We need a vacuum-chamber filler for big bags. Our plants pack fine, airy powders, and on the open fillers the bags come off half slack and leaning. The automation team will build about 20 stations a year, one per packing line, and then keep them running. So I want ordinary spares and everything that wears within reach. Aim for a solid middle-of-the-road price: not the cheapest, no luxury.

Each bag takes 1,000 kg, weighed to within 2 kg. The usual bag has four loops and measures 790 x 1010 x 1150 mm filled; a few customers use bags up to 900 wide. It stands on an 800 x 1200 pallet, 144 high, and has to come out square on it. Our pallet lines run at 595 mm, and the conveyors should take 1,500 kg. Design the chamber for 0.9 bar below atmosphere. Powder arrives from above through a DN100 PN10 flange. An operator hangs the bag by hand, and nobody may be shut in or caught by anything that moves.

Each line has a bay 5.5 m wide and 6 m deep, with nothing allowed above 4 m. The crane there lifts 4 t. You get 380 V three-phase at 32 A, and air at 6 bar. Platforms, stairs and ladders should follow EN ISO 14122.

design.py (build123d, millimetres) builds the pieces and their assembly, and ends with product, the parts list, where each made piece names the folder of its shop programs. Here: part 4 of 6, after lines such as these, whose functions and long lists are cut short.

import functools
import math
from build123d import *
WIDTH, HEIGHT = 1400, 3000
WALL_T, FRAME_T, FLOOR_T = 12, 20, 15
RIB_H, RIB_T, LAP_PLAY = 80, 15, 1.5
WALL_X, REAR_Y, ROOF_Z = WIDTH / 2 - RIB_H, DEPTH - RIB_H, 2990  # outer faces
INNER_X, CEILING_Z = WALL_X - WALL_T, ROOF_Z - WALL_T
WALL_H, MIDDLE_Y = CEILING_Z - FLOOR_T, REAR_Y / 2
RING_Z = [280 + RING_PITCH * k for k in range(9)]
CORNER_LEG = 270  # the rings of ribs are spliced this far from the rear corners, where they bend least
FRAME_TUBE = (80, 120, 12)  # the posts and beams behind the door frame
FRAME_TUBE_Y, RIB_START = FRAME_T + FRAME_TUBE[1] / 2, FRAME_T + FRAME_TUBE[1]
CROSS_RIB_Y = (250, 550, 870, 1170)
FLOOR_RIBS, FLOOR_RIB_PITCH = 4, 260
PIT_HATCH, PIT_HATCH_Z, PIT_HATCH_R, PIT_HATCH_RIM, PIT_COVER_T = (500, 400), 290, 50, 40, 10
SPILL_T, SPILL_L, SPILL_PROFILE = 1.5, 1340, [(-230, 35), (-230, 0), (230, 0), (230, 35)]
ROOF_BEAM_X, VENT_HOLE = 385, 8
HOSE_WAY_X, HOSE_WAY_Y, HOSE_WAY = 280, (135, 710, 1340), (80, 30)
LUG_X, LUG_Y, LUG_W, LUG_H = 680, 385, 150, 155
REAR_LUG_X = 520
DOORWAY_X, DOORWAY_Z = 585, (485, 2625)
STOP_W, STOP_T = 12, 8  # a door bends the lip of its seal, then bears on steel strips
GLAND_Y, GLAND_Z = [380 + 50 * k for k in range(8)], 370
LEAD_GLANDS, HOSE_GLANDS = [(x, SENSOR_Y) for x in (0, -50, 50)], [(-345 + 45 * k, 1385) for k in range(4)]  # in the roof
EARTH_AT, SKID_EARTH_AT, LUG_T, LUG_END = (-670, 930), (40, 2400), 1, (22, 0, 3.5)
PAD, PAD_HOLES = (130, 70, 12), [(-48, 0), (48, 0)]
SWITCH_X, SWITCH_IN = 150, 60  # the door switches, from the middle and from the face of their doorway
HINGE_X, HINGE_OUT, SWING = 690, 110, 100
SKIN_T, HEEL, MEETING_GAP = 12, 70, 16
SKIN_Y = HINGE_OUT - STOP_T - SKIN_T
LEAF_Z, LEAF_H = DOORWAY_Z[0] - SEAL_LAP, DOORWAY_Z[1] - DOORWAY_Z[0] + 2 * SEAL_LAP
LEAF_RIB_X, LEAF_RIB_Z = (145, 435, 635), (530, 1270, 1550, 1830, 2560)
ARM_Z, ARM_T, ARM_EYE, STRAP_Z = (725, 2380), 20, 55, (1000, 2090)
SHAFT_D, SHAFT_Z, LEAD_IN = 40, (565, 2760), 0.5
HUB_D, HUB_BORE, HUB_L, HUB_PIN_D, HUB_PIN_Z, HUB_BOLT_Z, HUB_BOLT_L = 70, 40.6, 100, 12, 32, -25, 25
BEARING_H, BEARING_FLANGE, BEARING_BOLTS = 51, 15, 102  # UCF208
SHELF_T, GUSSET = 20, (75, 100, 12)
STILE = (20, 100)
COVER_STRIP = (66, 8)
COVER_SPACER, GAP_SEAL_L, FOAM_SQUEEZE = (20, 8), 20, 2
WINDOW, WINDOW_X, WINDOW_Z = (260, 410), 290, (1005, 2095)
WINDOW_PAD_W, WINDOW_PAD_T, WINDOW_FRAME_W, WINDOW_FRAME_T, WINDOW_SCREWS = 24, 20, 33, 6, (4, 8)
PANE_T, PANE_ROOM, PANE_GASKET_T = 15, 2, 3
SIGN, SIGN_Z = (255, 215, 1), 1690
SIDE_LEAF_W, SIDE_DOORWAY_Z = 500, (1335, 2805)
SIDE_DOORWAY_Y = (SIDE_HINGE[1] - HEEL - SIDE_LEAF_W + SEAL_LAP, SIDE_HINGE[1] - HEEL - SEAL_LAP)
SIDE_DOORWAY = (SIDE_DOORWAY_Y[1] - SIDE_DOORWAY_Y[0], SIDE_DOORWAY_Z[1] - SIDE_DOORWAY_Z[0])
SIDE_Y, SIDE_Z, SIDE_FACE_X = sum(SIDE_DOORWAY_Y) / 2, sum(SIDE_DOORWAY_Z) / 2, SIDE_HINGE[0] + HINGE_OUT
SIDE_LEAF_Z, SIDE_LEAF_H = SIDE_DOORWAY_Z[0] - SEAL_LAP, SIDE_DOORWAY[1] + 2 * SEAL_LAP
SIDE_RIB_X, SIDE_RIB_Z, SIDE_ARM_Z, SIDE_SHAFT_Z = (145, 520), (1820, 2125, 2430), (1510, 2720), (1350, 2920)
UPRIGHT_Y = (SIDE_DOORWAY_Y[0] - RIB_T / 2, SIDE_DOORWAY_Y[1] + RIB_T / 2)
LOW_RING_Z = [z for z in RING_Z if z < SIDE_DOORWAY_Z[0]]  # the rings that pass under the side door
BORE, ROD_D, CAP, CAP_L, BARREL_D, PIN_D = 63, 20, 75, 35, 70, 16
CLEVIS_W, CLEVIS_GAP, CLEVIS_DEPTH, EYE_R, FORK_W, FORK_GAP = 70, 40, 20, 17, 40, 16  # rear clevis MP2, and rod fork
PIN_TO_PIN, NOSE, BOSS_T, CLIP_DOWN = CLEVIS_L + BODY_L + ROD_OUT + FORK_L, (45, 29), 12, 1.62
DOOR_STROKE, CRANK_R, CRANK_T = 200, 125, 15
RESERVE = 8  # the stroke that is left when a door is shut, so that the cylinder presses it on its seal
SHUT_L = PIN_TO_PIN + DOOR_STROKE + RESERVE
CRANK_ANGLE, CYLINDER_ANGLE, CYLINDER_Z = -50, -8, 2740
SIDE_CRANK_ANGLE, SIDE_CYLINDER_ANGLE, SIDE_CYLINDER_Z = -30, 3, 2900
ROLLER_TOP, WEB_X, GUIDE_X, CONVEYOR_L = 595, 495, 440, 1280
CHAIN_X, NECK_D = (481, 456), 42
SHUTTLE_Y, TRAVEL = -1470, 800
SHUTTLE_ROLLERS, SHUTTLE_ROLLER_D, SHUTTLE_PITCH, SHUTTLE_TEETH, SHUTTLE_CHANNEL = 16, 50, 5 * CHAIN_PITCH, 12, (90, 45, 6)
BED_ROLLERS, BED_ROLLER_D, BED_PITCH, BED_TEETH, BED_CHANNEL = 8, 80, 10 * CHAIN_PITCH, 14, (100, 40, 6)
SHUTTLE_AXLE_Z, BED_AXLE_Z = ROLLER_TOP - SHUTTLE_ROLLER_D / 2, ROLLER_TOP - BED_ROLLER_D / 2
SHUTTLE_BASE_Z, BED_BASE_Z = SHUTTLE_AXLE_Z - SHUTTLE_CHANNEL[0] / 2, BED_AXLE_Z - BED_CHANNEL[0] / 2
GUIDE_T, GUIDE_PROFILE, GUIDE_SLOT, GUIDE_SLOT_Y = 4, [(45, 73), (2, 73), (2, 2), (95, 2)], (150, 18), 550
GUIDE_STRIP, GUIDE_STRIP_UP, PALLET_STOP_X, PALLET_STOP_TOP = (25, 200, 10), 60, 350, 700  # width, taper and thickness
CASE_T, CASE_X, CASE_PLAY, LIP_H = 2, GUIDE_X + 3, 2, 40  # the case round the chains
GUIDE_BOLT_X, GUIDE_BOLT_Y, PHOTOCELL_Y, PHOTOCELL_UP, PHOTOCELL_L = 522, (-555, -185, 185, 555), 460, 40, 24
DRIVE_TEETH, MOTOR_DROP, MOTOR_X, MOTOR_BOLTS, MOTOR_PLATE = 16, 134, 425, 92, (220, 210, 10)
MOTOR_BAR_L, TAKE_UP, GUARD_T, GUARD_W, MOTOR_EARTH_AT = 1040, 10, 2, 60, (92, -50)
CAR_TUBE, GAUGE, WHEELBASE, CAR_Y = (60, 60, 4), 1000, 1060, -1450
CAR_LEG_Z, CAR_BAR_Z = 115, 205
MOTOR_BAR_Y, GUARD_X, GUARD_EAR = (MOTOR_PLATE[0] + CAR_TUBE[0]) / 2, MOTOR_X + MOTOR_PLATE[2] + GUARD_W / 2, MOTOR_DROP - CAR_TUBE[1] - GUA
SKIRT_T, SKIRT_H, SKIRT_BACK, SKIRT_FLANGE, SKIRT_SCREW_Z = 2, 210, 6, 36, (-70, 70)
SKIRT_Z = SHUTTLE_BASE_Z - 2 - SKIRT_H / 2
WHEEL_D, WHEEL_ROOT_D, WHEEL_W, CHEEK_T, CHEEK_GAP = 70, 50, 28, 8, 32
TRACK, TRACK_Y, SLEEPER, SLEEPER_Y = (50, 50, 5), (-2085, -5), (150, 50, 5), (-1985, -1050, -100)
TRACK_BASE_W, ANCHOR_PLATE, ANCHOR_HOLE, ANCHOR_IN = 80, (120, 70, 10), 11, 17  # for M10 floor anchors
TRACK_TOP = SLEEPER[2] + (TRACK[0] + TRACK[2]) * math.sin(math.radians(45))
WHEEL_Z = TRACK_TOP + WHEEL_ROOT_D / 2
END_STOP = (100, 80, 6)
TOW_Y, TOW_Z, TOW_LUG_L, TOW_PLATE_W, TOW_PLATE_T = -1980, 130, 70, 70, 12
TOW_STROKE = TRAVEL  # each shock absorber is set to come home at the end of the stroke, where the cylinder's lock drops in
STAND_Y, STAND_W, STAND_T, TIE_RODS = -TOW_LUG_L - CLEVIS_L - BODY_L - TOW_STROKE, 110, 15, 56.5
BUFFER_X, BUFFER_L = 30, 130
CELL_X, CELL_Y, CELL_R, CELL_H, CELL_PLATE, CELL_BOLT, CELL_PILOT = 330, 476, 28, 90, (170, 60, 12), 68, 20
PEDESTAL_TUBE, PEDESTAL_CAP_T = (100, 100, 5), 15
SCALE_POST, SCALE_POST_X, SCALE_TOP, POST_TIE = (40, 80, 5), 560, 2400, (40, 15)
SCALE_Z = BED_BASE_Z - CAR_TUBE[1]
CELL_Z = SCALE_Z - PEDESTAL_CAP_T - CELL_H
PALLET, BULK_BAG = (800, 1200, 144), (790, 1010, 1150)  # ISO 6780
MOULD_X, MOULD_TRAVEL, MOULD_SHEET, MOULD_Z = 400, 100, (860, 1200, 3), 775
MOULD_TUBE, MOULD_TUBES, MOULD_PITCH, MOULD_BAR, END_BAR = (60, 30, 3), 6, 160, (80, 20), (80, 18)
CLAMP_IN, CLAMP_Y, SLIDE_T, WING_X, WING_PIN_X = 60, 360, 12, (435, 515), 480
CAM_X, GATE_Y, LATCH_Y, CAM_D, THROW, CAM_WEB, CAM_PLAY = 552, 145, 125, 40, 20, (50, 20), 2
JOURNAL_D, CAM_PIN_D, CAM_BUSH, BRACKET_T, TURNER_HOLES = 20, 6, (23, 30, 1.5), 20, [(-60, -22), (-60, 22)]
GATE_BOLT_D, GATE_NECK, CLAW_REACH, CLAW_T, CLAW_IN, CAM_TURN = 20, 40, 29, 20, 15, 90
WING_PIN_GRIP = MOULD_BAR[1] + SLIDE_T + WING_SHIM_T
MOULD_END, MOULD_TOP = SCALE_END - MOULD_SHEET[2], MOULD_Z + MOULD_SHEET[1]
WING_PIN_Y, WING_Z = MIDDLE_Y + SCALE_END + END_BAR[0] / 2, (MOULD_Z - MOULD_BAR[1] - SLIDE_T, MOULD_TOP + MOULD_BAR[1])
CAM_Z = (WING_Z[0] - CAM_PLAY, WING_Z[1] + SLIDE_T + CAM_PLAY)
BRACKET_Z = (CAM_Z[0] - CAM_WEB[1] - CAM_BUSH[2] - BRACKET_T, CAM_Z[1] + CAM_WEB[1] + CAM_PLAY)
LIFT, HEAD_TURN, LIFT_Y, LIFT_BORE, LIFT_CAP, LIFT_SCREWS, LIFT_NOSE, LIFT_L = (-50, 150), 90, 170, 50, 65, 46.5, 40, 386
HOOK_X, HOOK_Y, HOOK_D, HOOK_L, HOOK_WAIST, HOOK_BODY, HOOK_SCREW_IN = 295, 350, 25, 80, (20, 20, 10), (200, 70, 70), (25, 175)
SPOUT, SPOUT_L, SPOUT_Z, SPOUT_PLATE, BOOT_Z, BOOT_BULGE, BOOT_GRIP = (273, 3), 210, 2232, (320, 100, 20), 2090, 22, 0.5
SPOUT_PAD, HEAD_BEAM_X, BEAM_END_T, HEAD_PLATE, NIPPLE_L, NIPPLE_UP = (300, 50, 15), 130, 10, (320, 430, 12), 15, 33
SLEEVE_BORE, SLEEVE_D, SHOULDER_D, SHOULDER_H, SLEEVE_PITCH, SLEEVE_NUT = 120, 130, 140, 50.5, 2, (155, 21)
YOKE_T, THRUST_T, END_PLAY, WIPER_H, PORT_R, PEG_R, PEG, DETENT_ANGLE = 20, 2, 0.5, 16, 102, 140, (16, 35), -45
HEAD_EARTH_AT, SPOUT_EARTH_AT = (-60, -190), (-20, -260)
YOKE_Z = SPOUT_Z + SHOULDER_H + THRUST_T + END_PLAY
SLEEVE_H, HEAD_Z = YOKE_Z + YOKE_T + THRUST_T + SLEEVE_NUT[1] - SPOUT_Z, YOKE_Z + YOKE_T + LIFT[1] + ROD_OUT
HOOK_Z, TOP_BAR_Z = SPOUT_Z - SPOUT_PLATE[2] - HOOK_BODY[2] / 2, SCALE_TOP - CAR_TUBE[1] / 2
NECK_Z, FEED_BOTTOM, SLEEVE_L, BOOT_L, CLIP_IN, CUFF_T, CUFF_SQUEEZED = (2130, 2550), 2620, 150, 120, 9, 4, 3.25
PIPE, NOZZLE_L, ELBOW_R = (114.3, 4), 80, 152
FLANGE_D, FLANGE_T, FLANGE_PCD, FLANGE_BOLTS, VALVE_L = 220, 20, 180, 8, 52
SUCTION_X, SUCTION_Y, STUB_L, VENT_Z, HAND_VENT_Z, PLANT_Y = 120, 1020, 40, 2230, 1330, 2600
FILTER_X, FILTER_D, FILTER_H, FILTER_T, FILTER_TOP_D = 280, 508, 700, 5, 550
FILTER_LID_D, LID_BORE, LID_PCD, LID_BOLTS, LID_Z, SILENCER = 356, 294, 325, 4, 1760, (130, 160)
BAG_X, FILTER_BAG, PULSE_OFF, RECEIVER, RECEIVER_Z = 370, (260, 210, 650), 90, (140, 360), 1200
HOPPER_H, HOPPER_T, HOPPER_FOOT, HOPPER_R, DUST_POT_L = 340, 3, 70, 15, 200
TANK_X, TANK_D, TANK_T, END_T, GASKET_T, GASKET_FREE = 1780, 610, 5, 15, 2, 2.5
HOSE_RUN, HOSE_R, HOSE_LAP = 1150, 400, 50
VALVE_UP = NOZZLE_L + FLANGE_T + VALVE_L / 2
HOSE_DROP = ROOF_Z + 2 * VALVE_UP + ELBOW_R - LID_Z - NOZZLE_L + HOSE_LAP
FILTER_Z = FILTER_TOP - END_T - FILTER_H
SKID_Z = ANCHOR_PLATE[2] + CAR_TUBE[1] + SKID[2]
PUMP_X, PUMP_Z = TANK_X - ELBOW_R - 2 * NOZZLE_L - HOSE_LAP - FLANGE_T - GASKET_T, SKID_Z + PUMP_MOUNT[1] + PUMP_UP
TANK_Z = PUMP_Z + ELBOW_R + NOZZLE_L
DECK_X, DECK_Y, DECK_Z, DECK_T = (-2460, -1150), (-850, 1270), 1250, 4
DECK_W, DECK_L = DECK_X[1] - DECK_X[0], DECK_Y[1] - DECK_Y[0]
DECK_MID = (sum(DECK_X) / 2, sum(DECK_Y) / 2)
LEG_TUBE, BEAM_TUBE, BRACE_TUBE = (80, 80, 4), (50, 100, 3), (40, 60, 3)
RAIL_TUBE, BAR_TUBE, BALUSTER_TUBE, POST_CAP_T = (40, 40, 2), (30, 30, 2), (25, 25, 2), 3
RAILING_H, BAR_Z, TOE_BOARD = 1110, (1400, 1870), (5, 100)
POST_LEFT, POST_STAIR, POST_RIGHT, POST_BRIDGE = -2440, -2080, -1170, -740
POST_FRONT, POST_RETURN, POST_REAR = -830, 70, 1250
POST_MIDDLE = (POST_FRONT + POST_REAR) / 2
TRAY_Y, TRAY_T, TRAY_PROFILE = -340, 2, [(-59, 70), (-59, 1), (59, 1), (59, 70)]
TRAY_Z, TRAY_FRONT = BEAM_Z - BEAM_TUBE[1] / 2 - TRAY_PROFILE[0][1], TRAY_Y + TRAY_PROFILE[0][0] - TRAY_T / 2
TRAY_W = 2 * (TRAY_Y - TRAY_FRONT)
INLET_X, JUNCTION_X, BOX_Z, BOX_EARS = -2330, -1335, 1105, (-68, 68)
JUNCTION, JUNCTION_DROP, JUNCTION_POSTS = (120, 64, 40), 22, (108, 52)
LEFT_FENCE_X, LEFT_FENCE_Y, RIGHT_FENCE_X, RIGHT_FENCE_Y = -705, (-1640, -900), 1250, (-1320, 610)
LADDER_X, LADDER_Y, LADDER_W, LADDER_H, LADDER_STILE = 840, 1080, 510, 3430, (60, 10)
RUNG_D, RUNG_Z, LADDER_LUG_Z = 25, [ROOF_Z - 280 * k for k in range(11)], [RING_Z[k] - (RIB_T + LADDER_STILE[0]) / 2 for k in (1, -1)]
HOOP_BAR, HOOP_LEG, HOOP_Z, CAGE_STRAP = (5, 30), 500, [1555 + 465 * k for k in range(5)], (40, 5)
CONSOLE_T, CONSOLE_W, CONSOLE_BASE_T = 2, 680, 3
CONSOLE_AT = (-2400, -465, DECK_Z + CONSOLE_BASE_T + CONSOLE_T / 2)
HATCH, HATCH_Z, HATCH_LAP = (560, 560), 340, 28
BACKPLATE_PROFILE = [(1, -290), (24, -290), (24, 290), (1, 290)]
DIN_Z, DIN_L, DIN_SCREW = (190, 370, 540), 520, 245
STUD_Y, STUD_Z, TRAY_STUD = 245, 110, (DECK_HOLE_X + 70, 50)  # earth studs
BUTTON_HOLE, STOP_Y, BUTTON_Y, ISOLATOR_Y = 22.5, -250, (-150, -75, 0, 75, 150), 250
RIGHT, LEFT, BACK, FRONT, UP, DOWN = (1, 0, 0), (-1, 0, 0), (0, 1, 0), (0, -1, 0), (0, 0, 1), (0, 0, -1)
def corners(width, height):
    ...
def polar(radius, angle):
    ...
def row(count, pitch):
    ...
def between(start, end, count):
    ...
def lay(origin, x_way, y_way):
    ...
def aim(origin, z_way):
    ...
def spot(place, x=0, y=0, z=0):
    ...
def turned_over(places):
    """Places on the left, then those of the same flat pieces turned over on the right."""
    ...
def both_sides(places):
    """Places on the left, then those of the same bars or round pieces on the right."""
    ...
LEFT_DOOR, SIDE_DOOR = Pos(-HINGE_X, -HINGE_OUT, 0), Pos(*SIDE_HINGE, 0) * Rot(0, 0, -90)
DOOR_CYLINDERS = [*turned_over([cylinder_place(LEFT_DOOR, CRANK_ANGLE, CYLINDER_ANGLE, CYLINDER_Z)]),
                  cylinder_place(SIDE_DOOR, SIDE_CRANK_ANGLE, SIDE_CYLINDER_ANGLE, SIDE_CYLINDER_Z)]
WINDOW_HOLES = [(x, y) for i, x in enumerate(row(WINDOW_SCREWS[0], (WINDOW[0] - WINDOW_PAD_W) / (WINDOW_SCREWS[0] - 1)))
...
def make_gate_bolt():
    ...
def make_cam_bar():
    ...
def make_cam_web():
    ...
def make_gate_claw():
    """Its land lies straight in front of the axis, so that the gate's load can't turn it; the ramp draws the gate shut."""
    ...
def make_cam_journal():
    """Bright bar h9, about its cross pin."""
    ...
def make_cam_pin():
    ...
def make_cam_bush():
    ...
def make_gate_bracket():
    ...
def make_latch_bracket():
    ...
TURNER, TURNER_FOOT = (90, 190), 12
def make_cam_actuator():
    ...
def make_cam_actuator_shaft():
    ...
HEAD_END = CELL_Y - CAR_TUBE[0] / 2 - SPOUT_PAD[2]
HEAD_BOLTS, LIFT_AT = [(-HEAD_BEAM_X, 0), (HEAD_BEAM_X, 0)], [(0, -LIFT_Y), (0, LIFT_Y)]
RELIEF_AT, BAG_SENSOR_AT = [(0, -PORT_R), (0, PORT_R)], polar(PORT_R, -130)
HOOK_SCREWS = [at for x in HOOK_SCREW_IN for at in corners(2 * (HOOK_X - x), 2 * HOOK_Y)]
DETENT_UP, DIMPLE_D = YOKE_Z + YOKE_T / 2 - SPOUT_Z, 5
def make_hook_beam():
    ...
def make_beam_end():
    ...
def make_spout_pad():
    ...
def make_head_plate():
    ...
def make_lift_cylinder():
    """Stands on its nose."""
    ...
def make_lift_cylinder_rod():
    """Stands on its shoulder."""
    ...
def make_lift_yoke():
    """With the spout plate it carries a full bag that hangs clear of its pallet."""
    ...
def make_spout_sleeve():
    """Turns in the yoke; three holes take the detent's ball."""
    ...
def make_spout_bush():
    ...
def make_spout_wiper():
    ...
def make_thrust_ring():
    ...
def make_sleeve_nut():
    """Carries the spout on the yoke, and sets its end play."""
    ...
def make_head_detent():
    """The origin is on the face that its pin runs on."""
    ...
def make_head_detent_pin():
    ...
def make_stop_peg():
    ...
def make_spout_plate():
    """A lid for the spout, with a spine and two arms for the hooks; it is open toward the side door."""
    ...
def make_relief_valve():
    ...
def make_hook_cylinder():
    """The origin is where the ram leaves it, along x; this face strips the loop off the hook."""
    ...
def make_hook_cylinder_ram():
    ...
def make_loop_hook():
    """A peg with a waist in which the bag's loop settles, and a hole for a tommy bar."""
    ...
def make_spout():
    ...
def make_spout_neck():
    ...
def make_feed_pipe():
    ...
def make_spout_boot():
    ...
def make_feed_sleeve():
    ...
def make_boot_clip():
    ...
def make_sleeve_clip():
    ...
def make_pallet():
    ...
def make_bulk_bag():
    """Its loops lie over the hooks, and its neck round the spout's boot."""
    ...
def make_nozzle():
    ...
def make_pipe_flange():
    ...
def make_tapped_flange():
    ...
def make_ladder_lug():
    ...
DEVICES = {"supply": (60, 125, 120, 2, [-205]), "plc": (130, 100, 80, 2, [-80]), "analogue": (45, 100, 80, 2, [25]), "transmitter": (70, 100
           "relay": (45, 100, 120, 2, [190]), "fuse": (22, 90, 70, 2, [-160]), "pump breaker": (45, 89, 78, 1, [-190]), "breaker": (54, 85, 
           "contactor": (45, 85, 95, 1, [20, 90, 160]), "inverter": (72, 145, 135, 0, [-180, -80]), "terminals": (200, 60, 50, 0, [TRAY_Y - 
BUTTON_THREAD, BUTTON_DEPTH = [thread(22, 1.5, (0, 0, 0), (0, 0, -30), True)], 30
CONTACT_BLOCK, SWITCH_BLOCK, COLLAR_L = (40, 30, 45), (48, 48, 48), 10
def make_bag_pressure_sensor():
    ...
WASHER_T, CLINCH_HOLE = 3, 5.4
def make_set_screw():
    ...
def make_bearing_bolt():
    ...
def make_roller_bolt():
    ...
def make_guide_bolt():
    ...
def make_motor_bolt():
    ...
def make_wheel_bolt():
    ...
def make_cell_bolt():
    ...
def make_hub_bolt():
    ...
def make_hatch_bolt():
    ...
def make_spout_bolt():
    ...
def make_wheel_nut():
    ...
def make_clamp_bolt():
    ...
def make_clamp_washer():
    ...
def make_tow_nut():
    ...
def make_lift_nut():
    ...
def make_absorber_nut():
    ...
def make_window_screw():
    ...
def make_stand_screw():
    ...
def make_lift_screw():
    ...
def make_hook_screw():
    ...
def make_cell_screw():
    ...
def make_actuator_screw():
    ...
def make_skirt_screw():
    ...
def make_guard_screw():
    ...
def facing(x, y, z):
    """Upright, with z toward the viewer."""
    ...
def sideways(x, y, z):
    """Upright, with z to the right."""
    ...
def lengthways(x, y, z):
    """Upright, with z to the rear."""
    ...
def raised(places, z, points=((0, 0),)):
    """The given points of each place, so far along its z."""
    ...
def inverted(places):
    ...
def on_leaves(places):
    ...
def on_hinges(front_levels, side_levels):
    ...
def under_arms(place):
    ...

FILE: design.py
def framing(doorway):
    """The two upright and the two level stop strips round a doorway."""
    at, across_x, up = doorway
    uprights = [at * lay((x, up / 2, STOP_T / 2), RIGHT, UP) for x in row(2, across_x + STOP_W)]
    return uprights, [at * lay((-across_x / 2 - STOP_W, y, STOP_T / 2), BACK, UP) for y in row(2, up + STOP_W)]


def sealing(doorway):
    """The two upright and the two level seals round the stop strips."""
    at, across_x, up = doorway
    return [[at * lay(Vector(way) * (size / 2 + STOP_W), way, UP) for way in ways] for size, ways in ((across_x, (LEFT, RIGHT)), (up, (FRONT, BACK)))]


def chain_places(rollers):
    """Loops from roller to roller in alternate rows; the drive chain takes the middle pair."""
    return [at * Pos(0, 0, CHAIN_X[k % 2]) for k, at in enumerate(rollers[:-1]) if k != len(rollers) // 2 - 1]


DOORWAYS = [(facing(0, 0, sum(DOORWAY_Z) / 2), 2 * DOORWAY_X, DOORWAY_Z[1] - DOORWAY_Z[0]), (lay((SIDE_FACE_X, SIDE_Y, SIDE_Z), FRONT, UP), *SIDE_DOORWAY)]
STOPS, SIDE_STOPS = map(framing, DOORWAYS)
SEALS, SIDE_SEALS = map(sealing, DOORWAYS)
PIT = lengthways(0, REAR_Y, PIT_HATCH_Z)
SHELF_DOWN = HUB_L / 2 + BEARING_H
HUBS = on_hinges(ARM_Z + STRAP_Z, SIDE_ARM_Z)
BEARINGS = raised(on_hinges(ARM_Z, SIDE_ARM_Z), -SHELF_DOWN)
WINDOWS = both_sides([LEFT_DOOR * facing(WINDOW_X, SKIN_Y, z) for z in WINDOW_Z])
COVER_BACK = SKIN_Y - HINGE_OUT - COVER_SPACER[1]
TOW = lay((0, -TOW_LUG_L, TOW_Z), FRONT, RIGHT)
ROD_PINS, REAR_PINS = [Pos(spot(at, SHUT_L)) for at in DOOR_CYLINDERS], [Pos(spot(at)) for at in (*DOOR_CYLINDERS, TOW)]
ABSORBERS = [lengthways(-BUFFER_X, CAR_Y + (WHEELBASE - CAR_TUBE[0]) / 2, CAR_BAR_Z), facing(BUFFER_X, CAR_Y - (WHEELBASE - CAR_TUBE[0]) / 2 + TRAVEL, CAR_BAR_Z)]

CONVEYORS = [(SHUTTLE_Y, SHUTTLE_BASE_Z, SHUTTLE_CHANNEL[0]), (MIDDLE_Y, BED_BASE_Z, BED_CHANNEL[0])]
SHUTTLE_AXLES = [sideways(0, SHUTTLE_Y + y, SHUTTLE_AXLE_Z) for y in row(SHUTTLE_ROLLERS, SHUTTLE_PITCH)]
BED_AXLES = [sideways(0, MIDDLE_Y + y, BED_AXLE_Z) for y in row(BED_ROLLERS, BED_PITCH)]
GUIDES = [Pos(0, y, z + height) * Rot(0, 0, turn) * facing(GUIDE_X, 0, 0) for y, z, height in CONVEYORS for turn in (0, 180)]
PHOTOCELLS = [at * aim((GUIDE_T, PHOTOCELL_UP, PHOTOCELL_Y), RIGHT) for at in GUIDES[::3]]
MOTORS = [sideways(MOTOR_X, y, z - MOTOR_DROP) for y, z, _ in CONVEYORS]
GUARDS = raised(MOTORS, GUARD_X - MOTOR_X)
CAR_LEGS = [Pos(x, CAR_Y + y, CAR_LEG_Z) * Rot(0, 0, turn) for (x, y), turn in zip(corners(GAUGE, WHEELBASE), (0, 270, 90, 180))]
WHEELS = [lay((side * GAUGE / 2, CAR_Y + y, WHEEL_Z), (0, side, 0), UP) for side in (-1, 1) for y in row(2, WHEELBASE)]
SKIRT_OUT = CAR_TUBE[0] / 2 - SKIRT_BACK

CELLS = [Pos(x, MIDDLE_Y + y, CELL_Z) * Rot(0, 0, 90) for x, y in corners(2 * CELL_X, 2 * CELL_Y)]
SCALE_BARS = [(y, z) for y in (-CELL_Y, CELL_Y) for z in (SCALE_Z + CAR_TUBE[1] / 2, TOP_BAR_Z)]
# The mould's left and right sides, its back and its gate: the origin at the foot of the inner face, x outward
PANELS = [Pos(0, MIDDLE_Y, MOULD_Z) * Rot(0, 0, turn) * Pos(out, 0, 0) for turn, out in ((180, MOULD_X), (0, MOULD_X), (90, MOULD_END), (-90, MOULD_END))]
END_BAR_Z = (MOULD_Z - END_BAR[1] / 2, MOULD_TOP + END_BAR[1] / 2)
HEAD = Pos(0, MIDDLE_Y, 0)
CLAMP_AT = corners(2 * (MOULD_X + CLAMP_IN), 2 * CLAMP_Y)
CLAMPS = inverted(raised([HEAD], WING_Z[0], CLAMP_AT)) + raised([HEAD], WING_Z[1] + SLIDE_T, CLAMP_AT)
WING_PINS = [Pos(x, WING_PIN_Y, z) for x in (-WING_PIN_X, WING_PIN_X) for z in (MOULD_Z, WING_Z[1] + SLIDE_T)]
CAMS = [Pos(-CAM_X, LATCH_Y, 0) * Rot(0, 0, 180), Pos(CAM_X, GATE_Y, 0)]
CAM_WEBS, CAM_ACTUATORS = raised(CAMS, CAM_Z[0] - CAM_WEB[1] / 2) + raised(CAMS, CAM_Z[1] + CAM_WEB[1] / 2), raised(CAMS, BRACKET_Z[1] + BRACKET_T)
HEAD_ENDS = [lengthways(0, MIDDLE_Y - HEAD_END, TOP_BAR_Z), facing(0, MIDDLE_Y + HEAD_END, TOP_BAR_Z)]
LIFTS, FEED_SLEEVE = raised([HEAD], HEAD_Z, LIFT_AT), HEAD * Pos(0, 0, (NECK_Z[1] + FEED_BOTTOM) / 2)
HOOKS = [Pos(x, MIDDLE_Y + y, HOOK_Z) * Rot(0, 0, 180 * (x < 0)) for x, y in corners(2 * HOOK_X, 2 * HOOK_Y)]
PEG_TURN = HEAD_TURN + 2 * math.degrees(math.asin(PEG[0] / 2 / PEG_R))
DETENT = HEAD * aim((*polar(SLEEVE_D / 2, DETENT_ANGLE), SPOUT_Z + DETENT_UP), polar(1, DETENT_ANGLE))

VALVE_NAMES = ["vacuum valve", "powder valve", "tank valve", "dust valve", "vent valve", "hand vent"]

VALVES = [Pos(SUCTION_X, SUCTION_Y, ROOF_Z + VALVE_UP) * Rot(0, 0, 180), Pos(0, MIDDLE_Y, ROOF_Z + VALVE_UP), Pos(TANK_X, PLANT_Y, ROOF_Z + VALVE_UP) * Rot(0, 0, -90),
          lay((FILTER_X, PLANT_Y, FILTER_Z - HOPPER_H - HOPPER_T - VALVE_UP), LEFT, BACK), *[lay((0, REAR_Y + VALVE_UP, z), UP, RIGHT) for z in (VENT_Z, HAND_VENT_Z)]]
PUMP_INLET, LID = sideways(PUMP_X, PLANT_Y, PUMP_Z), Pos(BAG_X, PLANT_Y, LID_Z)
PUMP_HOSE = PUMP_INLET * Pos(0, 0, GASKET_T + FLANGE_T + NOZZLE_L - HOSE_LAP)
NOZZLES = (raised(VALVES, -VALVE_UP) + [VALVES[2] * Pos(0, 0, VALVE_UP - NOZZLE_L), LID, Pos(TANK_X, PLANT_Y, TANK_Z - NOZZLE_L)]
           + [PUMP_HOSE * Pos(0, 0, z) for z in (2 * HOSE_LAP, HOSE_LAP - NOZZLE_L)])
FLANGES = raised(VALVES[:4], (VALVE_L + FLANGE_T) / 2) + raised([PUMP_INLET], GASKET_T + FLANGE_T / 2)
DUST_POT = VALVES[3] * Pos(0, 0, VALVE_L / 2 + FLANGE_T)
ELBOWS = [at * Pos(0, 0, VALVE_UP - NOZZLE_L + stub) * Rot(0, 0, -90) for at, stub in ((VALVES[0], STUB_L), (VALVES[2], NOZZLE_L))]
ELBOW_ENDS = [at * sideways(ELBOW_R, 0, ELBOW_R) for at in ELBOWS]
HOSES = [at * Pos(run - HOSE_RUN, 0, ELBOW_R) for at, run in zip(ELBOWS, (PLANT_Y - SUCTION_Y, TANK_X - BAG_X))]
HOSE_CLIPS = ([at * end for at in HOSES for end in (sideways(HOSE_LAP / 2, 0, 0), Pos(HOSE_RUN, 0, HOSE_LAP / 2 - HOSE_DROP))]
              + [PUMP_HOSE * Pos(0, 0, z * HOSE_LAP) for z in (0.5, 2.5)])

PLATFORM = Pos(*DECK_MID, 0)
FEET = raised([PLATFORM], 0, corners(DECK_W - LEG_TUBE[0], DECK_L - LEG_TUBE[0]))
HANDRAIL_Z, HALF_POST, STAIR_X = DECK_Z + RAILING_H - POST_CAP_T - RAIL_TUBE[1] / 2, RAIL_TUBE[0] / 2, (POST_STAIR, POST_RIGHT)
BALUSTERS = ([(POST_LEFT, y) for y in between(POST_FRONT, POST_MIDDLE, 4) + between(POST_MIDDLE, POST_REAR, 4)]
             + [(x, POST_REAR) for x in between(POST_LEFT, POST_BRIDGE, 7)] + [(POST_RIGHT, y) for y in between(POST_FRONT, POST_RETURN, 5)]
             + [(x, POST_RETURN) for x in between(POST_RIGHT, POST_BRIDGE, 1)])
FENCES = [(LEFT_FENCE_X, LEFT_FENCE_Y, 1), (RIGHT_FENCE_X, RIGHT_FENCE_Y, 5)]
HOOP_X = LADDER_X - LADDER_STILE[0] / 2 + HOOP_LEG
LADDER_BOLTS = [aim((LADDER_X, LADDER_Y + side * LADDER_W / 2, z), (0, side, 0)) for side in (-1, 1) for z in LADDER_LUG_Z]

CONSOLE = facing(*CONSOLE_AT)
DIN_RAILS = [Pos(CONSOLE_AT) * sideways(BACKPLATE_PROFILE[1][0] + CONSOLE_T / 2, 0, z) for z in DIN_Z]
ON_RAIL = {kind: [DIN_RAILS[rail] * Pos(x, 0, 0) for x in along] for kind, (*_, rail, along) in DEVICES.items()}
BUTTONS = [CONSOLE * on_desk(y) for y in (STOP_Y, *BUTTON_Y, ISOLATOR_Y)]
BLOCKS = raised(inverted(BUTTONS), BUTTON_DEPTH - COLLAR_L)
# Valve island, air regulator, both inside stop buttons, radar, side door switch, floor stop button, scanner and air receiver
PADS = [Pos(0, HOSE_WAY_Y[2], ROOF_Z) * Rot(0, 0, 90), lengthways(-400, REAR_Y, 750), sideways(-INNER_X, 950, 2090), facing(0, REAR_Y - WALL_T, 690),
        lay((-280, 220, CEILING_Z), LEFT, BACK), lay((SIDE_FACE_X + SWITCH_IN, SIDE_DOORWAY_Y[0] + 85, SIDE_DOORWAY_Z[1]), BACK, RIGHT),
        sideways(WALL_X, 235, 1030), facing(330, 0, 275), facing(FILTER_X, PLANT_Y - FILTER_D / 2 - LEG_TUBE[1], RECEIVER_Z)]
ISLAND_AT, REGULATOR_AT, STOP_AT, LOW_STOP_AT, RADAR_AT, SIDE_SWITCH_AT, FLOOR_STOP_AT, SCANNER_AT, RECEIVER_PAD = raised(PADS, PAD[2])
DOOR_SWITCHES = [*[lay((x, SWITCH_IN, DOORWAY_Z[1]), LEFT, BACK) for x in (-SWITCH_X, SWITCH_X)], SIDE_SWITCH_AT]
COVER = CONSOLE * on_hatch() * Pos(0, 0, GASKET_T)
BOXES = [facing(x, TRAY_FRONT, BOX_Z) for x in (INLET_X, JUNCTION_X)]
JUNCTION_BOX = BOXES[1] * Pos(0, -JUNCTION_DROP, 0)
DIN_SCREWS, COVER_SCREWS = raised(DIN_RAILS, 0, [(-DIN_SCREW, 0), (DIN_SCREW, 0)]), raised([CONSOLE * on_hatch()], 0, HATCH_HOLES)
BOX_SCREWS = raised(BOXES, 0, [(x, 0) for x in BOX_EARS])
GLANDS = [aim((-WALL_X, y, GLAND_Z), LEFT) for y in GLAND_Y] + [Pos(*at, ROOF_Z) for at in LEAD_GLANDS]
# Console, its cover, platform, chamber, skid, shuttle, weighed frame and its pedestal, head plate and spout
EARTH_POINTS = [Pos(CONSOLE_AT) * lay((BACKPLATE_PROFILE[1][0] + CONSOLE_T / 2, STUD_Y, STUD_Z), FRONT, DOWN), COVER * lay((STUD_Y, STUD_Z - HATCH_Z, 0), LEFT, BACK),
                lay((TRAY_STUD[0], TRAY_FRONT + TRAY_W - TRAY_T, TRAY_Z + TRAY_STUD[1]), LEFT, DOWN), lay((*EARTH_AT, FLOOR_T), LEFT, FRONT), lay((*SKID_EARTH_AT, SKID_Z), LEFT, FRONT),
                *[at * lay(MOTOR_EARTH_AT, RIGHT, FRONT) for at in MOTORS], CELLS[3] * lay(CELL_EARTH_AT, LEFT, FRONT),
                *[HEAD * lay((*at, z), FRONT, RIGHT) for at, z in ((HEAD_EARTH_AT, HEAD_Z), (SPOUT_EARTH_AT, SPOUT_Z))]]

if __name__ == "__main__":
    assembly = Compound(children=[
        Pos(0, 0, FLOOR_T / 2) * make_floor_plate(),  # Floor plate-1
        facing(0, FRAME_T / 2, 0) * make_sill(),  # Sill-1
        *[at * make_jamb() for at in turned_over([facing(-WIDTH / 2, FRAME_T / 2, DOORWAY_Z[0])])],  # Jamb
        facing(0, FRAME_T / 2, 0) * make_header(),  # Header-1
        sideways(WALL_X - WALL_T / 2, 0, 0) * make_right_wall(),  # Right wall-1
        sideways(WALL_T / 2 - WALL_X, 0, 0) * make_left_wall(),  # Left wall-1
        facing(0, REAR_Y - WALL_T / 2, 0) * make_rear_wall(),  # Rear wall-1
        Pos(0, 0, ROOF_Z - WALL_T / 2) * make_roof(),  # Roof-1
        *[Pos(x, FRAME_TUBE_Y, FLOOR_T) * make_door_post() for x in row(2, WIDTH - FRAME_TUBE[0])],  # Door post
        *[lay((-INNER_X, FRAME_TUBE_Y, z + side * FRAME_TUBE[0] / 2), DOWN, BACK) * make_door_beam() for z, side in zip(DOORWAY_Z, (-1, 1))],  # Door beam
        *[lay((WALL_X, RIB_START, z), BACK, RIGHT) * make_side_rib() for z in RING_Z],  # Side rib
        *[lay((-WALL_X, RIB_START, z), BACK, LEFT) * make_side_rib() for z in LOW_RING_Z],  # Side rib
        *[lay((-WALL_X, SIDE_DOORWAY_Y[1] + RIB_T, z), BACK, LEFT) * make_short_side_rib() for z in RING_Z if z > SIDE_DOORWAY_Z[0]],  # Short side rib
        *[Pos(CORNER_LEG - WALL_X, REAR_Y, z) * make_rear_rib() for z in RING_Z[1:]],  # Rear rib
        *[at * make_corner_rib() for at in turned_over([lay((-WALL_X, REAR_Y, z), LEFT, BACK) for z in RING_Z])],  # Corner rib
        *[lay((x, REAR_Y, FLOOR_T), UP, BACK) * make_hatch_rib() for x in row(2, 2 * (WALL_X - CORNER_LEG) - RIB_T)],  # Hatch rib
        PIT * Pos(0, 0, FRAME_T / 2) * make_hatch_pad(),  # Hatch pad-1
        PIT * Pos(0, 0, FRAME_T + GASKET_T / 2) * make_hatch_gasket(),  # Hatch gasket-1
        PIT * Pos(0, 0, FRAME_T + GASKET_T + PIT_COVER_T / 2) * make_hatch_cover(),  # Hatch cover-1
        *[at * make_hatch_bolt() for at in raised([PIT], FRAME_T + GASKET_T + PIT_COVER_T, PIT_HATCH_HOLES)],  # Hatch bolt
        *[lay((WALL_X, y, z + RIB_T / 2), UP, RIGHT) * make_upright_rib() for y in UPRIGHT_Y for z in RING_Z[:-1]],  # Upright rib
        *[lay((-WALL_X, y, z + RIB_T / 2), UP, LEFT) * make_upright_rib() for y in UPRIGHT_Y for z in LOW_RING_Z[:-1]],  # Upright rib
        *[at * make_bottom_upright_rib() for at in turned_over([lay((-WALL_X, y, FLOOR_T), UP, LEFT) for y in UPRIGHT_Y])],  # Bottom upright rib
        *[lay((WALL_X, y, RING_Z[-1] + RIB_T / 2), UP, RIGHT) * make_top_upright_rib() for y in UPRIGHT_Y],  # Top upright rib
        *[facing(-INNER_X, MIDDLE_Y + y, FLOOR_T) * make_cross_rib() for y in row(FLOOR_RIBS, FLOOR_RIB_PITCH)],  # Cross rib
        facing(0, MIDDLE_Y, FLOOR_T + RIB_H + SPILL_T / 2) * make_spill_tray(),  # Spill tray-1
        *[facing(-WALL_X, y, ROOF_Z) * make_roof_rib() for y in CROSS_RIB_Y],  # Roof rib
        *[sideways(x, FRAME_T, ROOF_Z) * make_roof_beam() for x in (-ROOF_BEAM_X, ROOF_BEAM_X)],  # Roof beam
        *[at * make_lifting_lug() for at in turned_over([sideways(-LUG_X, LUG_Y, ROOF_Z), facing(-REAR_LUG_X, REAR_Y - WALL_T / 2, ROOF_Z)])],  # Lifting lug
        *[lay((-WALL_X, y, LOW_RING_Z[-1] + RIB_T / 2), UP, LEFT) * make_neck_side() for y in UPRIGHT_Y],  # Neck side
        *[lay((-WALL_X, SIDE_DOORWAY_Y[0], SIDE_Z + z), BACK, LEFT) * make_neck_end() for z in row(2, SIDE_DOORWAY[1] + RIB_T)],  # Neck end
        sideways(SIDE_FACE_X + FRAME_T / 2, SIDE_Y, SIDE_Z) * make_side_frame(),  # Side frame-1
        *[at * make_bearing_shelf() for at in under_arms(Pos(0, 0, -SHELF_DOWN - SHELF_T / 2))],  # Bearing shelf
        *[at * make_gusset() for at in under_arms(lay((12, HINGE_OUT, -SHELF_DOWN - SHELF_T), FRONT, DOWN))],  # Gusset
        lay((0, 0, CYLINDER_Z + CRANK_T / 2), FRONT, UP) * make_gusset(),  # Gusset-7
        Pos(0, 0, CYLINDER_Z) * make_cylinder_bracket(),  # Cylinder bracket-1
        Pos(spot(DOOR_CYLINDERS[2])) * make_side_cylinder_bracket(),  # Side cylinder bracket-1
        facing(0, 5, HEIGHT) * make_display_lug(),  # Display lug-1
        TOW * Rot(0, 0, 180) * make_sill_lug(),  # Sill lug-1
        *[at * Pos(0, 0, z) * make_lug_boss() for z in row(2, CRANK_T + BOSS_T) for at in REAR_PINS],  # Lug boss
        *[facing(LADDER_X, LADDER_Y + y, z) * make_ladder_lug() for y in row(2, LADDER_W - 3 * LADDER_STILE[1]) for z in LADDER_LUG_Z],  # Ladder lug
        *[at * make_mounting_pad() for at in raised(PADS, PAD[2] / 2)],  # Mounting pad
        *[at * make_jamb_stop() for at in STOPS[0]],  # Jamb stop
        *[at * make_jamb_seal() for at in SEALS[0]],  # Jamb seal
        *[at * make_header_stop() for at in STOPS[1]],  # Header stop
        *[at * make_header_seal() for at in SEALS[1]],  # Header seal
        *[at * make_side_jamb_stop() for at in SIDE_STOPS[0]],  # Side jamb stop
        *[at * make_side_jamb_seal() for at in SIDE_SEALS[0]],  # Side jamb seal
        *[at * make_side_header_stop() for at in SIDE_STOPS[1]],  # Side header stop
        *[at * make_side_header_seal() for at in SIDE_SEALS[1]],  # Side header seal

        *[at * make_leaf_skin() for at in on_leaves([facing(HEEL, SKIN_Y + SKIN_T / 2, LEAF_Z)])],  # Leaf skin
        *[at * make_leaf_edge_rib() for at in on_leaves([lay((x, SKIN_Y, LEAF_Z), UP, FRONT) for x in LEAF_RIB_X[::2]])],  # Leaf edge rib
        *[at * make_leaf_middle_rib() for at in on_leaves([lay((LEAF_RIB_X[1], SKIN_Y, LEAF_Z), UP, FRONT)])],  # Leaf middle rib
        *[at * make_leaf_cross_rib() for at in on_leaves([lay((LEAF_RIB_X[0] + RIB_T / 2, SKIN_Y, z), RIGHT, FRONT) for z in LEAF_RIB_Z])],  # Leaf cross rib
        *[at * make_leaf_arm() for at in on_leaves([Pos(0, 0, z) for z in ARM_Z])],  # Leaf arm
        *[at * make_leaf_strap() for at in on_leaves([facing(HUB_D / 2, 0, z) for z in STRAP_Z])],  # Leaf strap
        *[at * make_leaf_stile() for at in both_sides([LEFT_DOOR * Pos(LEAF_RIB_X[2], SKIN_Y + SKIN_T + STILE[1] / 2, DOORWAY_Z[0] + 15)])],  # Leaf stile
        Pos(-(MEETING_GAP + COVER_SPACER[0]) / 2, COVER_BACK + COVER_SPACER[1] / 2, LEAF_Z) * make_cover_spacer(),  # Cover spacer-1
        Pos(MEETING_GAP / 2, COVER_BACK, LEAF_Z + LEAF_H / 2) * make_meeting_seal(),  # Meeting seal-1
        *[Pos(-MEETING_GAP / 2, COVER_BACK, LEAF_Z + LEAF_H / 2 + z) * make_gap_seal() for z in row(2, LEAF_H - GAP_SEAL_L)],  # Gap seal
        Pos(0, COVER_BACK - COVER_STRIP[1] / 2, LEAF_Z) * make_cover_strip(),  # Cover strip-1
        *[at * make_window_pad() for at in raised(WINDOWS, WINDOW_PAD_T / 2)],  # Window pad
        *[at * make_window_gasket() for z in (PANE_GASKET_T / 2, WINDOW_PAD_T - PANE_GASKET_T / 2) for at in raised(WINDOWS, z)],  # Window gasket
        *[at * make_window_pane() for at in raised(WINDOWS, WINDOW_PAD_T / 2)],  # Window pane
        *[at * make_pane_band() for at in raised(WINDOWS, WINDOW_PAD_T / 2)],  # Pane band
        *[at * make_window_frame() for at in raised(WINDOWS, WINDOW_PAD_T + WINDOW_FRAME_T / 2)],  # Window frame
        *[at * make_window_screw() for at in raised(WINDOWS, WINDOW_PAD_T + WINDOW_FRAME_T, WINDOW_HOLES)],  # Window screw
        *[at * make_warning_plate() for at in on_leaves([facing(WINDOW_X, SKIN_Y - SIGN[2] / 2, SIGN_Z)])],  # Warning plate
        SIDE_DOOR * facing(HEEL, SKIN_Y + SKIN_T / 2, SIDE_LEAF_Z) * make_side_door_skin(),  # Side door skin-1
        *[SIDE_DOOR * lay((x, SKIN_Y, SIDE_LEAF_Z), UP, FRONT) * make_side_door_rib() for x in SIDE_RIB_X],  # Side door rib
        *[SIDE_DOOR * lay((SIDE_RIB_X[0] + RIB_T / 2, SKIN_Y, z), RIGHT, FRONT) * make_side_door_cross_rib() for z in SIDE_RIB_Z],  # Side door cross rib
        *[SIDE_DOOR * Pos(0, 0, z) * make_side_door_arm() for z in SIDE_ARM_Z],  # Side door arm
        *[at * make_hub() for at in HUBS],  # Hub
        *[at * aim((0, 0, HUB_PIN_Z), FRONT) * make_hub_pin() for at in HUBS],  # Hub pin
        *[at * aim((-SHAFT_D / 2 - HUB_BOLT_L, 0, HUB_BOLT_Z), LEFT) * make_hub_bolt() for at in HUBS],  # Hub bolt
        *[at * make_hinge_shaft() for at in on_hinges(SHAFT_Z[:1], ())],  # Hinge shaft
        SIDE_DOOR * Pos(0, 0, SIDE_SHAFT_Z[0]) * make_side_hinge_shaft(),  # Side hinge shaft-1
        *[at * make_crank() for at in on_leaves([Pos(0, 0, CYLINDER_Z) * Rot(0, 0, CRANK_ANGLE)])],  # Crank
        SIDE_DOOR * Pos(0, 0, SIDE_CYLINDER_Z) * Rot(0, 0, SIDE_CRANK_ANGLE) * make_crank(),  # Crank-3
        *[at * make_bearing_housing() for at in BEARINGS],  # Bearing housing
        *[at * make_bearing_inner_ring() for at in BEARINGS],  # Bearing inner ring
        *[at * make_bearing_bolt() for at in raised(BEARINGS, BEARING_FLANGE, corners(BEARING_BOLTS, BEARING_BOLTS))],  # Bearing bolt
        *[at * screw * make_set_screw() for at in BEARINGS for screw in SET_SCREWS],  # Set screw
        *[at * make_door_cylinder_caps() for at in DOOR_CYLINDERS],  # Door cylinder caps
        *[at * make_door_cylinder_barrel() for at in DOOR_CYLINDERS],  # Door cylinder barrel
        *[at * Pos(RESERVE, 0, 0) * make_door_cylinder_rod() for at in DOOR_CYLINDERS],  # Door cylinder rod
        *[at * lay((x, CAP / 2, 0), UP, RIGHT) * make_door_throttle() for at in DOOR_CYLINDERS for x in ports(DOOR_STROKE)],  # Door throttle
        *[at * make_clevis_pin() for at in raised(ROD_PINS, FORK_W / 2)],  # Clevis pin
        *[at * make_rear_clevis_pin() for at in raised(REAR_PINS, CLEVIS_W / 2)],  # Rear clevis pin
        *[at * Rot(0, 0, 90) * make_pin_clip() for at in raised(ROD_PINS, -FORK_W / 2 - CLIP_DOWN) + raised(REAR_PINS, -CLEVIS_W / 2 - CLIP_DOWN)],  # Pin clip

        *[lay((x, TRACK_Y[0], TRACK_TOP), (1, 0, -1), (-1, 0, -1)) * make_track() for x in row(2, GAUGE)],  # Track
        *[Pos(x, 0, 0) * make_track_base() for x in row(2, GAUGE)],  # Track base
        Pos(0, STAND_Y - STAND_T / 2, ANCHOR_PLATE[2] / 2) * Rot(0, 0, 90) * make_anchor_plate(),  # Anchor plate-1
        *[facing(x, TRACK_Y[0] - END_STOP[2] / 2, END_STOP[1] / 2) * make_end_stop() for x in row(2, GAUGE)],  # End stop
        facing(0, STAND_Y - STAND_T / 2, TOW_Z) * make_cylinder_stand(),  # Cylinder stand-1
        *[at * make_stand_screw() for at in raised([facing(0, STAND_Y, TOW_Z)], STAND_T, corners(TIE_RODS, TIE_RODS))],  # Stand screw
        *[at * make_shock_absorber() for at in ABSORBERS],  # Shock absorber
        *[facing(x, STAND_Y - STAND_T, CAR_BAR_Z) * make_absorber_nut() for x in (-BUFFER_X, BUFFER_X)],  # Absorber nut
        TOW * make_shuttle_cylinder_caps(),  # Shuttle cylinder caps-1
        TOW * make_shuttle_cylinder_barrel(),  # Shuttle cylinder barrel-1
        TOW * Pos(TOW_STROKE, 0, 0) * make_shuttle_cylinder_rod(),  # Shuttle cylinder rod-1
        *[TOW * lay((x, CAP / 2, 0), UP, RIGHT) * make_shuttle_throttle() for x in ports(TOW_STROKE)],  # Shuttle throttle
        *[at * make_shuttle_leg() for at in CAR_LEGS],  # Shuttle leg
        *[sideways((CAR_TUBE[0] - GAUGE) / 2, CAR_Y + y, CAR_BAR_Z) * make_shuttle_crossbar() for y in row(2, WHEELBASE)],  # Shuttle crossbar

        *[lengthways(x, CAR_Y + (CAR_TUBE[0] - WHEELBASE) / 2, CAR_BAR_Z) * make_shuttle_sidebar() for x in row(2, GAUGE)],  # Shuttle sidebar
        *[lay((side * WEB_X, SHUTTLE_Y, SHUTTLE_AXLE_Z), UP, (side, 0, 0)) * make_shuttle_channel() for side in (-1, 1)],  # Shuttle channel
        facing(0, TOW_Y - TOW_PLATE_T / 2, TOW_Z) * make_tow_plate(),  # Tow plate-1
        facing(0, TOW_Y - TOW_PLATE_T, TOW_Z) * make_tow_nut(),  # Tow nut-1
        *[at * Pos(0, 0, z) * make_wheel_cheek() for at in WHEELS for z in row(2, CHEEK_GAP + CHEEK_T)],  # Wheel cheek
        *[at * make_wheel() for at in WHEELS],  # Wheel
        *[at * make_wheel_sleeve() for at in WHEELS],  # Wheel sleeve
        *[at * make_wheel_bolt() for at in raised(WHEELS, CHEEK_GAP / 2 + CHEEK_T)],  # Wheel bolt
        *[at * make_wheel_nut() for at in raised(inverted(WHEELS), CHEEK_GAP / 2 + CHEEK_T)],  # Wheel nut
        *[Pos(0, CAR_Y, SKIRT_Z) * Rot(0, 0, turn) * Pos(0, -WHEELBASE / 2 - SKIRT_OUT, 0) * make_end_skirt() for turn in (0, 180)],  # End skirt
        *[Pos(0, CAR_Y, SKIRT_Z) * Rot(0, 0, turn) * Pos(0, -GAUGE / 2 - SKIRT_OUT, 0) * make_side_skirt() for turn in (-90, 90)],  # Side skirt
        *[leg * at * make_skirt_screw() for leg in CAR_LEGS for at in raised(SKIRT_SCREWS, SKIRT_T)],  # Skirt screw
        *[at * make_shuttle_roller() for at in SHUTTLE_AXLES],  # Shuttle roller
        *[at * make_shuttle_roller_axle() for at in SHUTTLE_AXLES],  # Shuttle roller axle
        *[at * make_shuttle_chain() for at in chain_places(SHUTTLE_AXLES)],  # Shuttle chain
        sideways(CHAIN_X[1], SHUTTLE_Y, SHUTTLE_AXLE_Z) * make_shuttle_drive_chain(),  # Shuttle drive chain-1
        MOTORS[0] * make_shuttle_gearmotor(),  # Shuttle gearmotor-1
        MOTORS[0] * make_shuttle_gearmotor_shaft(),  # Shuttle gearmotor shaft-1

        *[lay((side * WEB_X, MIDDLE_Y, BED_AXLE_Z), UP, (side, 0, 0)) * make_bed_channel() for side in (-1, 1)],  # Bed channel
        *[at * make_bed_roller() for at in BED_AXLES],  # Bed roller
        *[at * make_bed_roller_axle() for at in BED_AXLES],  # Bed roller axle
        *[at * make_bed_chain() for at in chain_places(BED_AXLES)],  # Bed chain
        sideways(CHAIN_X[1], MIDDLE_Y, BED_AXLE_Z) * make_bed_drive_chain(),  # Bed drive chain-1
        MOTORS[1] * make_bed_gearmotor(),  # Bed gearmotor-1
        MOTORS[1] * make_bed_gearmotor_shaft(),  # Bed gearmotor shaft-1
        *[at * make_roller_bolt() for axle in SHUTTLE_AXLES + BED_AXLES for at in raised([axle, *inverted([axle])], WEB_X + BED_CHANNEL[2])],  # Roller bolt
        *[sideways(-MOTOR_BAR_L / 2, y + dy, z - CAR_TUBE[1] / 2) * make_motor_bar() for y, z, _ in CONVEYORS for dy in (-MOTOR_BAR_Y, MOTOR_BAR_Y)],  # Motor bar
        *[at * make_motor_plate() for at in raised(MOTORS, MOTOR_PLATE[2] / 2)],  # Motor plate
        *[at * make_motor_bolt() for at in raised(MOTORS, MOTOR_PLATE[2], corners(MOTOR_BOLTS, MOTOR_BOLTS))],  # Motor bolt
        *[at * make_drive_sprocket() for at in MOTORS],  # Drive sprocket
        *[at * SPROCKET_SCREW * make_set_screw() for at in MOTORS],  # Set screw
        *[at * make_chain_guard_band() for at in GUARDS],  # Chain guard band
        *[at * make_chain_guard_cover() for at in raised(GUARDS, GUARD_W / 2)],  # Chain guard cover
        *[at * screw * make_guard_screw() for at in GUARDS for screw in GUARD_SCREWS],  # Guard screw
        sideways(CASE_X - CASE_T / 2, SHUTTLE_Y, SHUTTLE_BASE_Z) * make_shuttle_case_wall(),  # Shuttle case wall-1
        sideways(CASE_X - CASE_T / 2, MIDDLE_Y, BED_BASE_Z) * make_bed_case_wall(),  # Bed case wall-1
        *[lay(((CASE_X + WEB_X) / 2, SHUTTLE_Y, SHUTTLE_BASE_Z), way, UP) * make_shuttle_case_floor() for way in (FRONT, BACK)],  # Shuttle case floor
        *[lay(((CASE_X + WEB_X) / 2, MIDDLE_Y, BED_BASE_Z), way, UP) * make_bed_case_floor() for way in (FRONT, BACK)],  # Bed case floor
        GUIDES[0] * make_slotted_guide(),  # Slotted guide-1
        *[at * make_pallet_guide() for at in GUIDES[1:]],  # Pallet guide
        *[at * make_guide_strip() for at in turned_over([GUIDES[3] * lay((0, GUIDE_STRIP_UP, -CONVEYOR_L / 2), LEFT, UP)])],  # Guide strip
        *[sideways(GUIDE_X - CASE_T / 2, y, z + height) * make_guide_lip() for y, z, height in CONVEYORS],  # Guide lip
        *[at * aim((GUIDE_BOLT_X - GUIDE_X, GUIDE_T, z), BACK) * make_guide_bolt() for at in GUIDES for z in GUIDE_BOLT_Y],  # Guide bolt
        *[at * make_photocell() for at in PHOTOCELLS],  # Photocell

        *[at * make_pedestal() for at in raised(CELLS, FLOOR_T - CELL_Z)],  # Pedestal
        *[at * make_pedestal_cap() for at in raised(CELLS, -PEDESTAL_CAP_T / 2)],  # Pedestal cap
        *[at * make_weigh_module() for at in CELLS],  # Weigh module
        *[at * Rot(0, 0, 90) * make_cell_pad() for at in raised(CELLS, CELL_H + PEDESTAL_CAP_T / 2)],  # Cell pad
        *[at * make_cell_bolt() for at in raised(CELLS, CELL_PLATE[2], CELL_HOLES)],  # Cell bolt
        *[at * make_cell_screw() for at in raised(CELLS, CELL_H + PEDESTAL_CAP_T, [(y, x) for x, y in CELL_HOLES])],  # Cell screw
        *[Pos(x, MIDDLE_Y + y, SCALE_Z) * make_scale_post() for x, y in corners(2 * SCALE_POST_X, 2 * CELL_Y)],  # Scale post
        *[sideways(SCALE_POST[0] / 2 - SCALE_POST_X, MIDDLE_Y + y, z) * make_scale_crossbar() for y, z in SCALE_BARS],  # Scale crossbar
        *[lengthways(x, MIDDLE_Y - CELL_Y + SCALE_POST[1] / 2, BRACKET_Z[1] + POST_TIE[1] / 2) * make_post_tie() for x in row(2, 2 * SCALE_POST_X)],  # Post tie
        *[sideways(x, MIDDLE_Y + CELL_Y + CAR_TUBE[0] / 2, SCALE_Z) * make_pallet_stop() for x in row(2, 2 * PALLET_STOP_X)],  # Pallet stop

        *[at * sideways(MOULD_SHEET[2] / 2, 0, MOULD_SHEET[1] / 2) * make_mould_sheet() for at in PANELS],  # Mould sheet
        *[at * Pos(MOULD_SHEET[2] + MOULD_TUBE[0] / 2, y, 0) * make_mould_stiffener() for at in PANELS for y in row(MOULD_TUBES, MOULD_PITCH)],  # Mould stiffener
        *[at * Pos(0, 0, MOULD_SHEET[1] / 2 + z) * make_mould_bar() for at in PANELS[:2] for z in row(2, MOULD_SHEET[1] + MOULD_BAR[1])],  # Mould bar
        *[Pos(0, WING_PIN_Y, z) * make_rear_bar() for z in END_BAR_Z],  # Rear bar
        *[at * make_mould_slide() for at in turned_over([lay((0, 0, z + SLIDE_T / 2), LEFT, BACK) for z in WING_Z])],  # Mould slide
        *[Pos(x, MIDDLE_Y + CELL_Y, WING_Z[0] + SLIDE_T) * make_wing_stay() for x in row(2, 2 * WING_X[1] - BAR_TUBE[0])],  # Wing stay
        *[at * make_wing_pin() for at in WING_PINS],  # Wing pin
        *[at * make_wing_shim() for at in raised(WING_PINS, -WING_PIN_GRIP)],  # Wing shim
        *[at * Rot(0, 0, -90) * make_pin_clip() for at in raised(WING_PINS, -WING_PIN_GRIP - CLIP_DOWN)],  # Pin clip
        *[Pos(x, WING_PIN_Y, MOULD_TOP + END_BAR[1]) * make_wing_washer() for x in row(2, 2 * WING_PIN_X)],  # Wing washer
        *[at * make_clamp_washer() for at in CLAMPS],  # Clamp washer
        *[at * make_clamp_bolt() for at in raised(CLAMPS, WASHER_T)],  # Clamp bolt
        *[lay((-CAM_X, LATCH_Y, z + BRACKET_T / 2), LEFT, BACK) * make_latch_bracket() for z in BRACKET_Z],  # Latch bracket
        *[Pos(CAM_X, GATE_Y, z + BRACKET_T / 2) * make_gate_bracket() for z in BRACKET_Z],  # Gate bracket
        *[at * make_cam_bush() for at in raised(CAMS, BRACKET_Z[0] + BRACKET_T) + inverted(raised(CAMS, BRACKET_Z[1]))],  # Cam bush
        *[at * Pos(-THROW, 0, CAM_Z[0]) * make_cam_bar() for at in CAMS],  # Cam bar
        *[at * make_cam_web() for at in CAM_WEBS],  # Cam web
        *[at * make_cam_journal() for at in CAM_WEBS[:2]],  # Cam journal
        *[aim(spot(at), FRONT) * make_cam_pin() for at in CAM_WEBS],  # Cam pin
        *[at * make_cam_actuator() for at in CAM_ACTUATORS],  # Cam actuator
        *[at * make_cam_actuator_shaft() for at in CAM_ACTUATORS],  # Cam actuator shaft
        *[at * make_actuator_screw() for at in raised(CAM_ACTUATORS, TURNER_FOOT, TURNER_HOLES)],  # Actuator screw
        *[Pos(-CAM_X, LATCH_Y, z) * make_gate_claw() for z in (MOULD_Z + CLAW_IN, MOULD_TOP - CLAW_IN)],  # Gate claw
        *[Pos(CAM_X, GATE_Y, z) * make_gate_bar() for z in END_BAR_Z],  # Gate bar
        CAMS[1] * Pos(*GATE_BOLT_AT, MOULD_Z - END_BAR[1]) * make_gate_bolt(),  # Gate bolt-1

        *[at * make_spout_pad() for at in raised(HEAD_ENDS, -SPOUT_PAD[2] / 2)],  # Spout pad
        *[at * make_beam_end() for at in raised(HEAD_ENDS, BEAM_END_T / 2)],  # Beam end
        *[at * make_spout_bolt() for at in raised(HEAD_ENDS, BEAM_END_T, HEAD_BOLTS)],  # Spout bolt
        *[lengthways(x, MIDDLE_Y - HEAD_END + BEAM_END_T, HEAD_Z - HEAD_PLATE[2] - CAR_TUBE[1] / 2) * make_hook_beam() for x in row(2, 2 * HEAD_BEAM_X)],  # Hook beam
        HEAD * Pos(0, 0, HEAD_Z - HEAD_PLATE[2] / 2) * make_head_plate(),  # Head plate-1
        HEAD * Pos(0, 0, NECK_Z[0]) * make_spout_neck(),  # Spout neck-1
        *[at * make_lift_cylinder() for at in LIFTS],  # Lift cylinder
        *[at * make_lift_screw() for at in raised(inverted(LIFTS), HEAD_PLATE[2], corners(LIFT_SCREWS, LIFT_SCREWS))],  # Lift screw
        *[at * make_lift_cylinder_rod() for at in raised([HEAD], YOKE_Z + YOKE_T, LIFT_AT)],  # Lift cylinder rod
        *[at * make_lift_nut() for at in inverted(raised([HEAD], YOKE_Z, LIFT_AT))],  # Lift nut
        HEAD * Pos(0, 0, YOKE_Z + YOKE_T / 2) * make_lift_yoke(),  # Lift yoke-1
        DETENT * make_head_detent(),  # Head detent-1
        DETENT * make_head_detent_pin(),  # Head detent pin-1
        HEAD * Pos(0, PEG_R, YOKE_Z - PEG[1]) * make_stop_peg(),  # Stop peg-1
        *[HEAD * Rot(0, 0, turn) * Pos(0, PEG_R, SPOUT_Z) * make_stop_peg() for turn in (-PEG_TURN, PEG_TURN)],  # Stop peg
        HEAD * Pos(0, 0, SPOUT_Z) * make_spout_sleeve(),  # Spout sleeve-1
        HEAD * Pos(0, 0, SPOUT_Z) * make_spout_wiper(),  # Spout wiper-1
        HEAD * Pos(0, 0, SPOUT_Z + WIPER_H) * make_spout_bush(),  # Spout bush-1
        *[HEAD * Pos(0, 0, z) * make_thrust_ring() for z in (SPOUT_Z + SHOULDER_H, YOKE_Z + YOKE_T)],  # Thrust ring
        HEAD * Pos(0, 0, YOKE_Z + YOKE_T + THRUST_T) * make_sleeve_nut(),  # Sleeve nut-1
        HEAD * Pos(0, 0, SPOUT_Z - SPOUT_PLATE[2] / 2) * make_spout_plate(),  # Spout plate-1
        HEAD * Pos(0, 0, SPOUT_Z - SPOUT_PLATE[2] - SPOUT_L) * make_spout(),  # Spout-1
        HEAD * Pos(0, 0, BOOT_Z) * make_spout_boot(),  # Spout boot-1
        *[HEAD * Pos(0, 0, BOOT_Z + z) * Rot(0, 0, -90) * make_boot_clip() for z in row(2, BOOT_L - 2 * CLIP_IN)],  # Boot clip
        *[at * make_relief_valve() for at in raised([HEAD], SPOUT_Z, RELIEF_AT)],  # Relief valve
        HEAD * Pos(*BAG_SENSOR_AT, SPOUT_Z) * make_bag_pressure_sensor(),  # Bag pressure sensor-1
        *[at * make_hook_cylinder() for at in HOOKS],  # Hook cylinder
        *[at * sideways(0, 0, 0) * make_hook_cylinder_ram() for at in HOOKS],  # Hook cylinder ram
        *[at * sideways(0, 0, 0) * make_loop_hook() for at in HOOKS],  # Loop hook
        *[at * make_hook_screw() for at in raised([HEAD], SPOUT_Z, HOOK_SCREWS)],  # Hook screw
        HEAD * Pos(0, 0, FEED_BOTTOM) * make_feed_pipe(),  # Feed pipe-1
        FEED_SLEEVE * make_feed_sleeve(),  # Feed sleeve-1
        *[FEED_SLEEVE * Pos(0, 0, z) * make_sleeve_clip() for z in row(2, SLEEVE_L - 4 * CLIP_IN)],  # Sleeve clip
        Pos(0, MIDDLE_Y, ROLLER_TOP) * make_pallet(),  # Pallet-1
        Pos(0, MIDDLE_Y, ROLLER_TOP + PALLET[2]) * make_bulk_bag(),  # Bulk bag-1

        *[at * make_nozzle() for at in NOZZLES],  # Nozzle
        *[at * make_pipe_flange() for at in FLANGES],  # Pipe flange
        *[at * make_tapped_flange() for at in raised(VALVES, -(VALVE_L + FLANGE_T) / 2)],  # Tapped flange
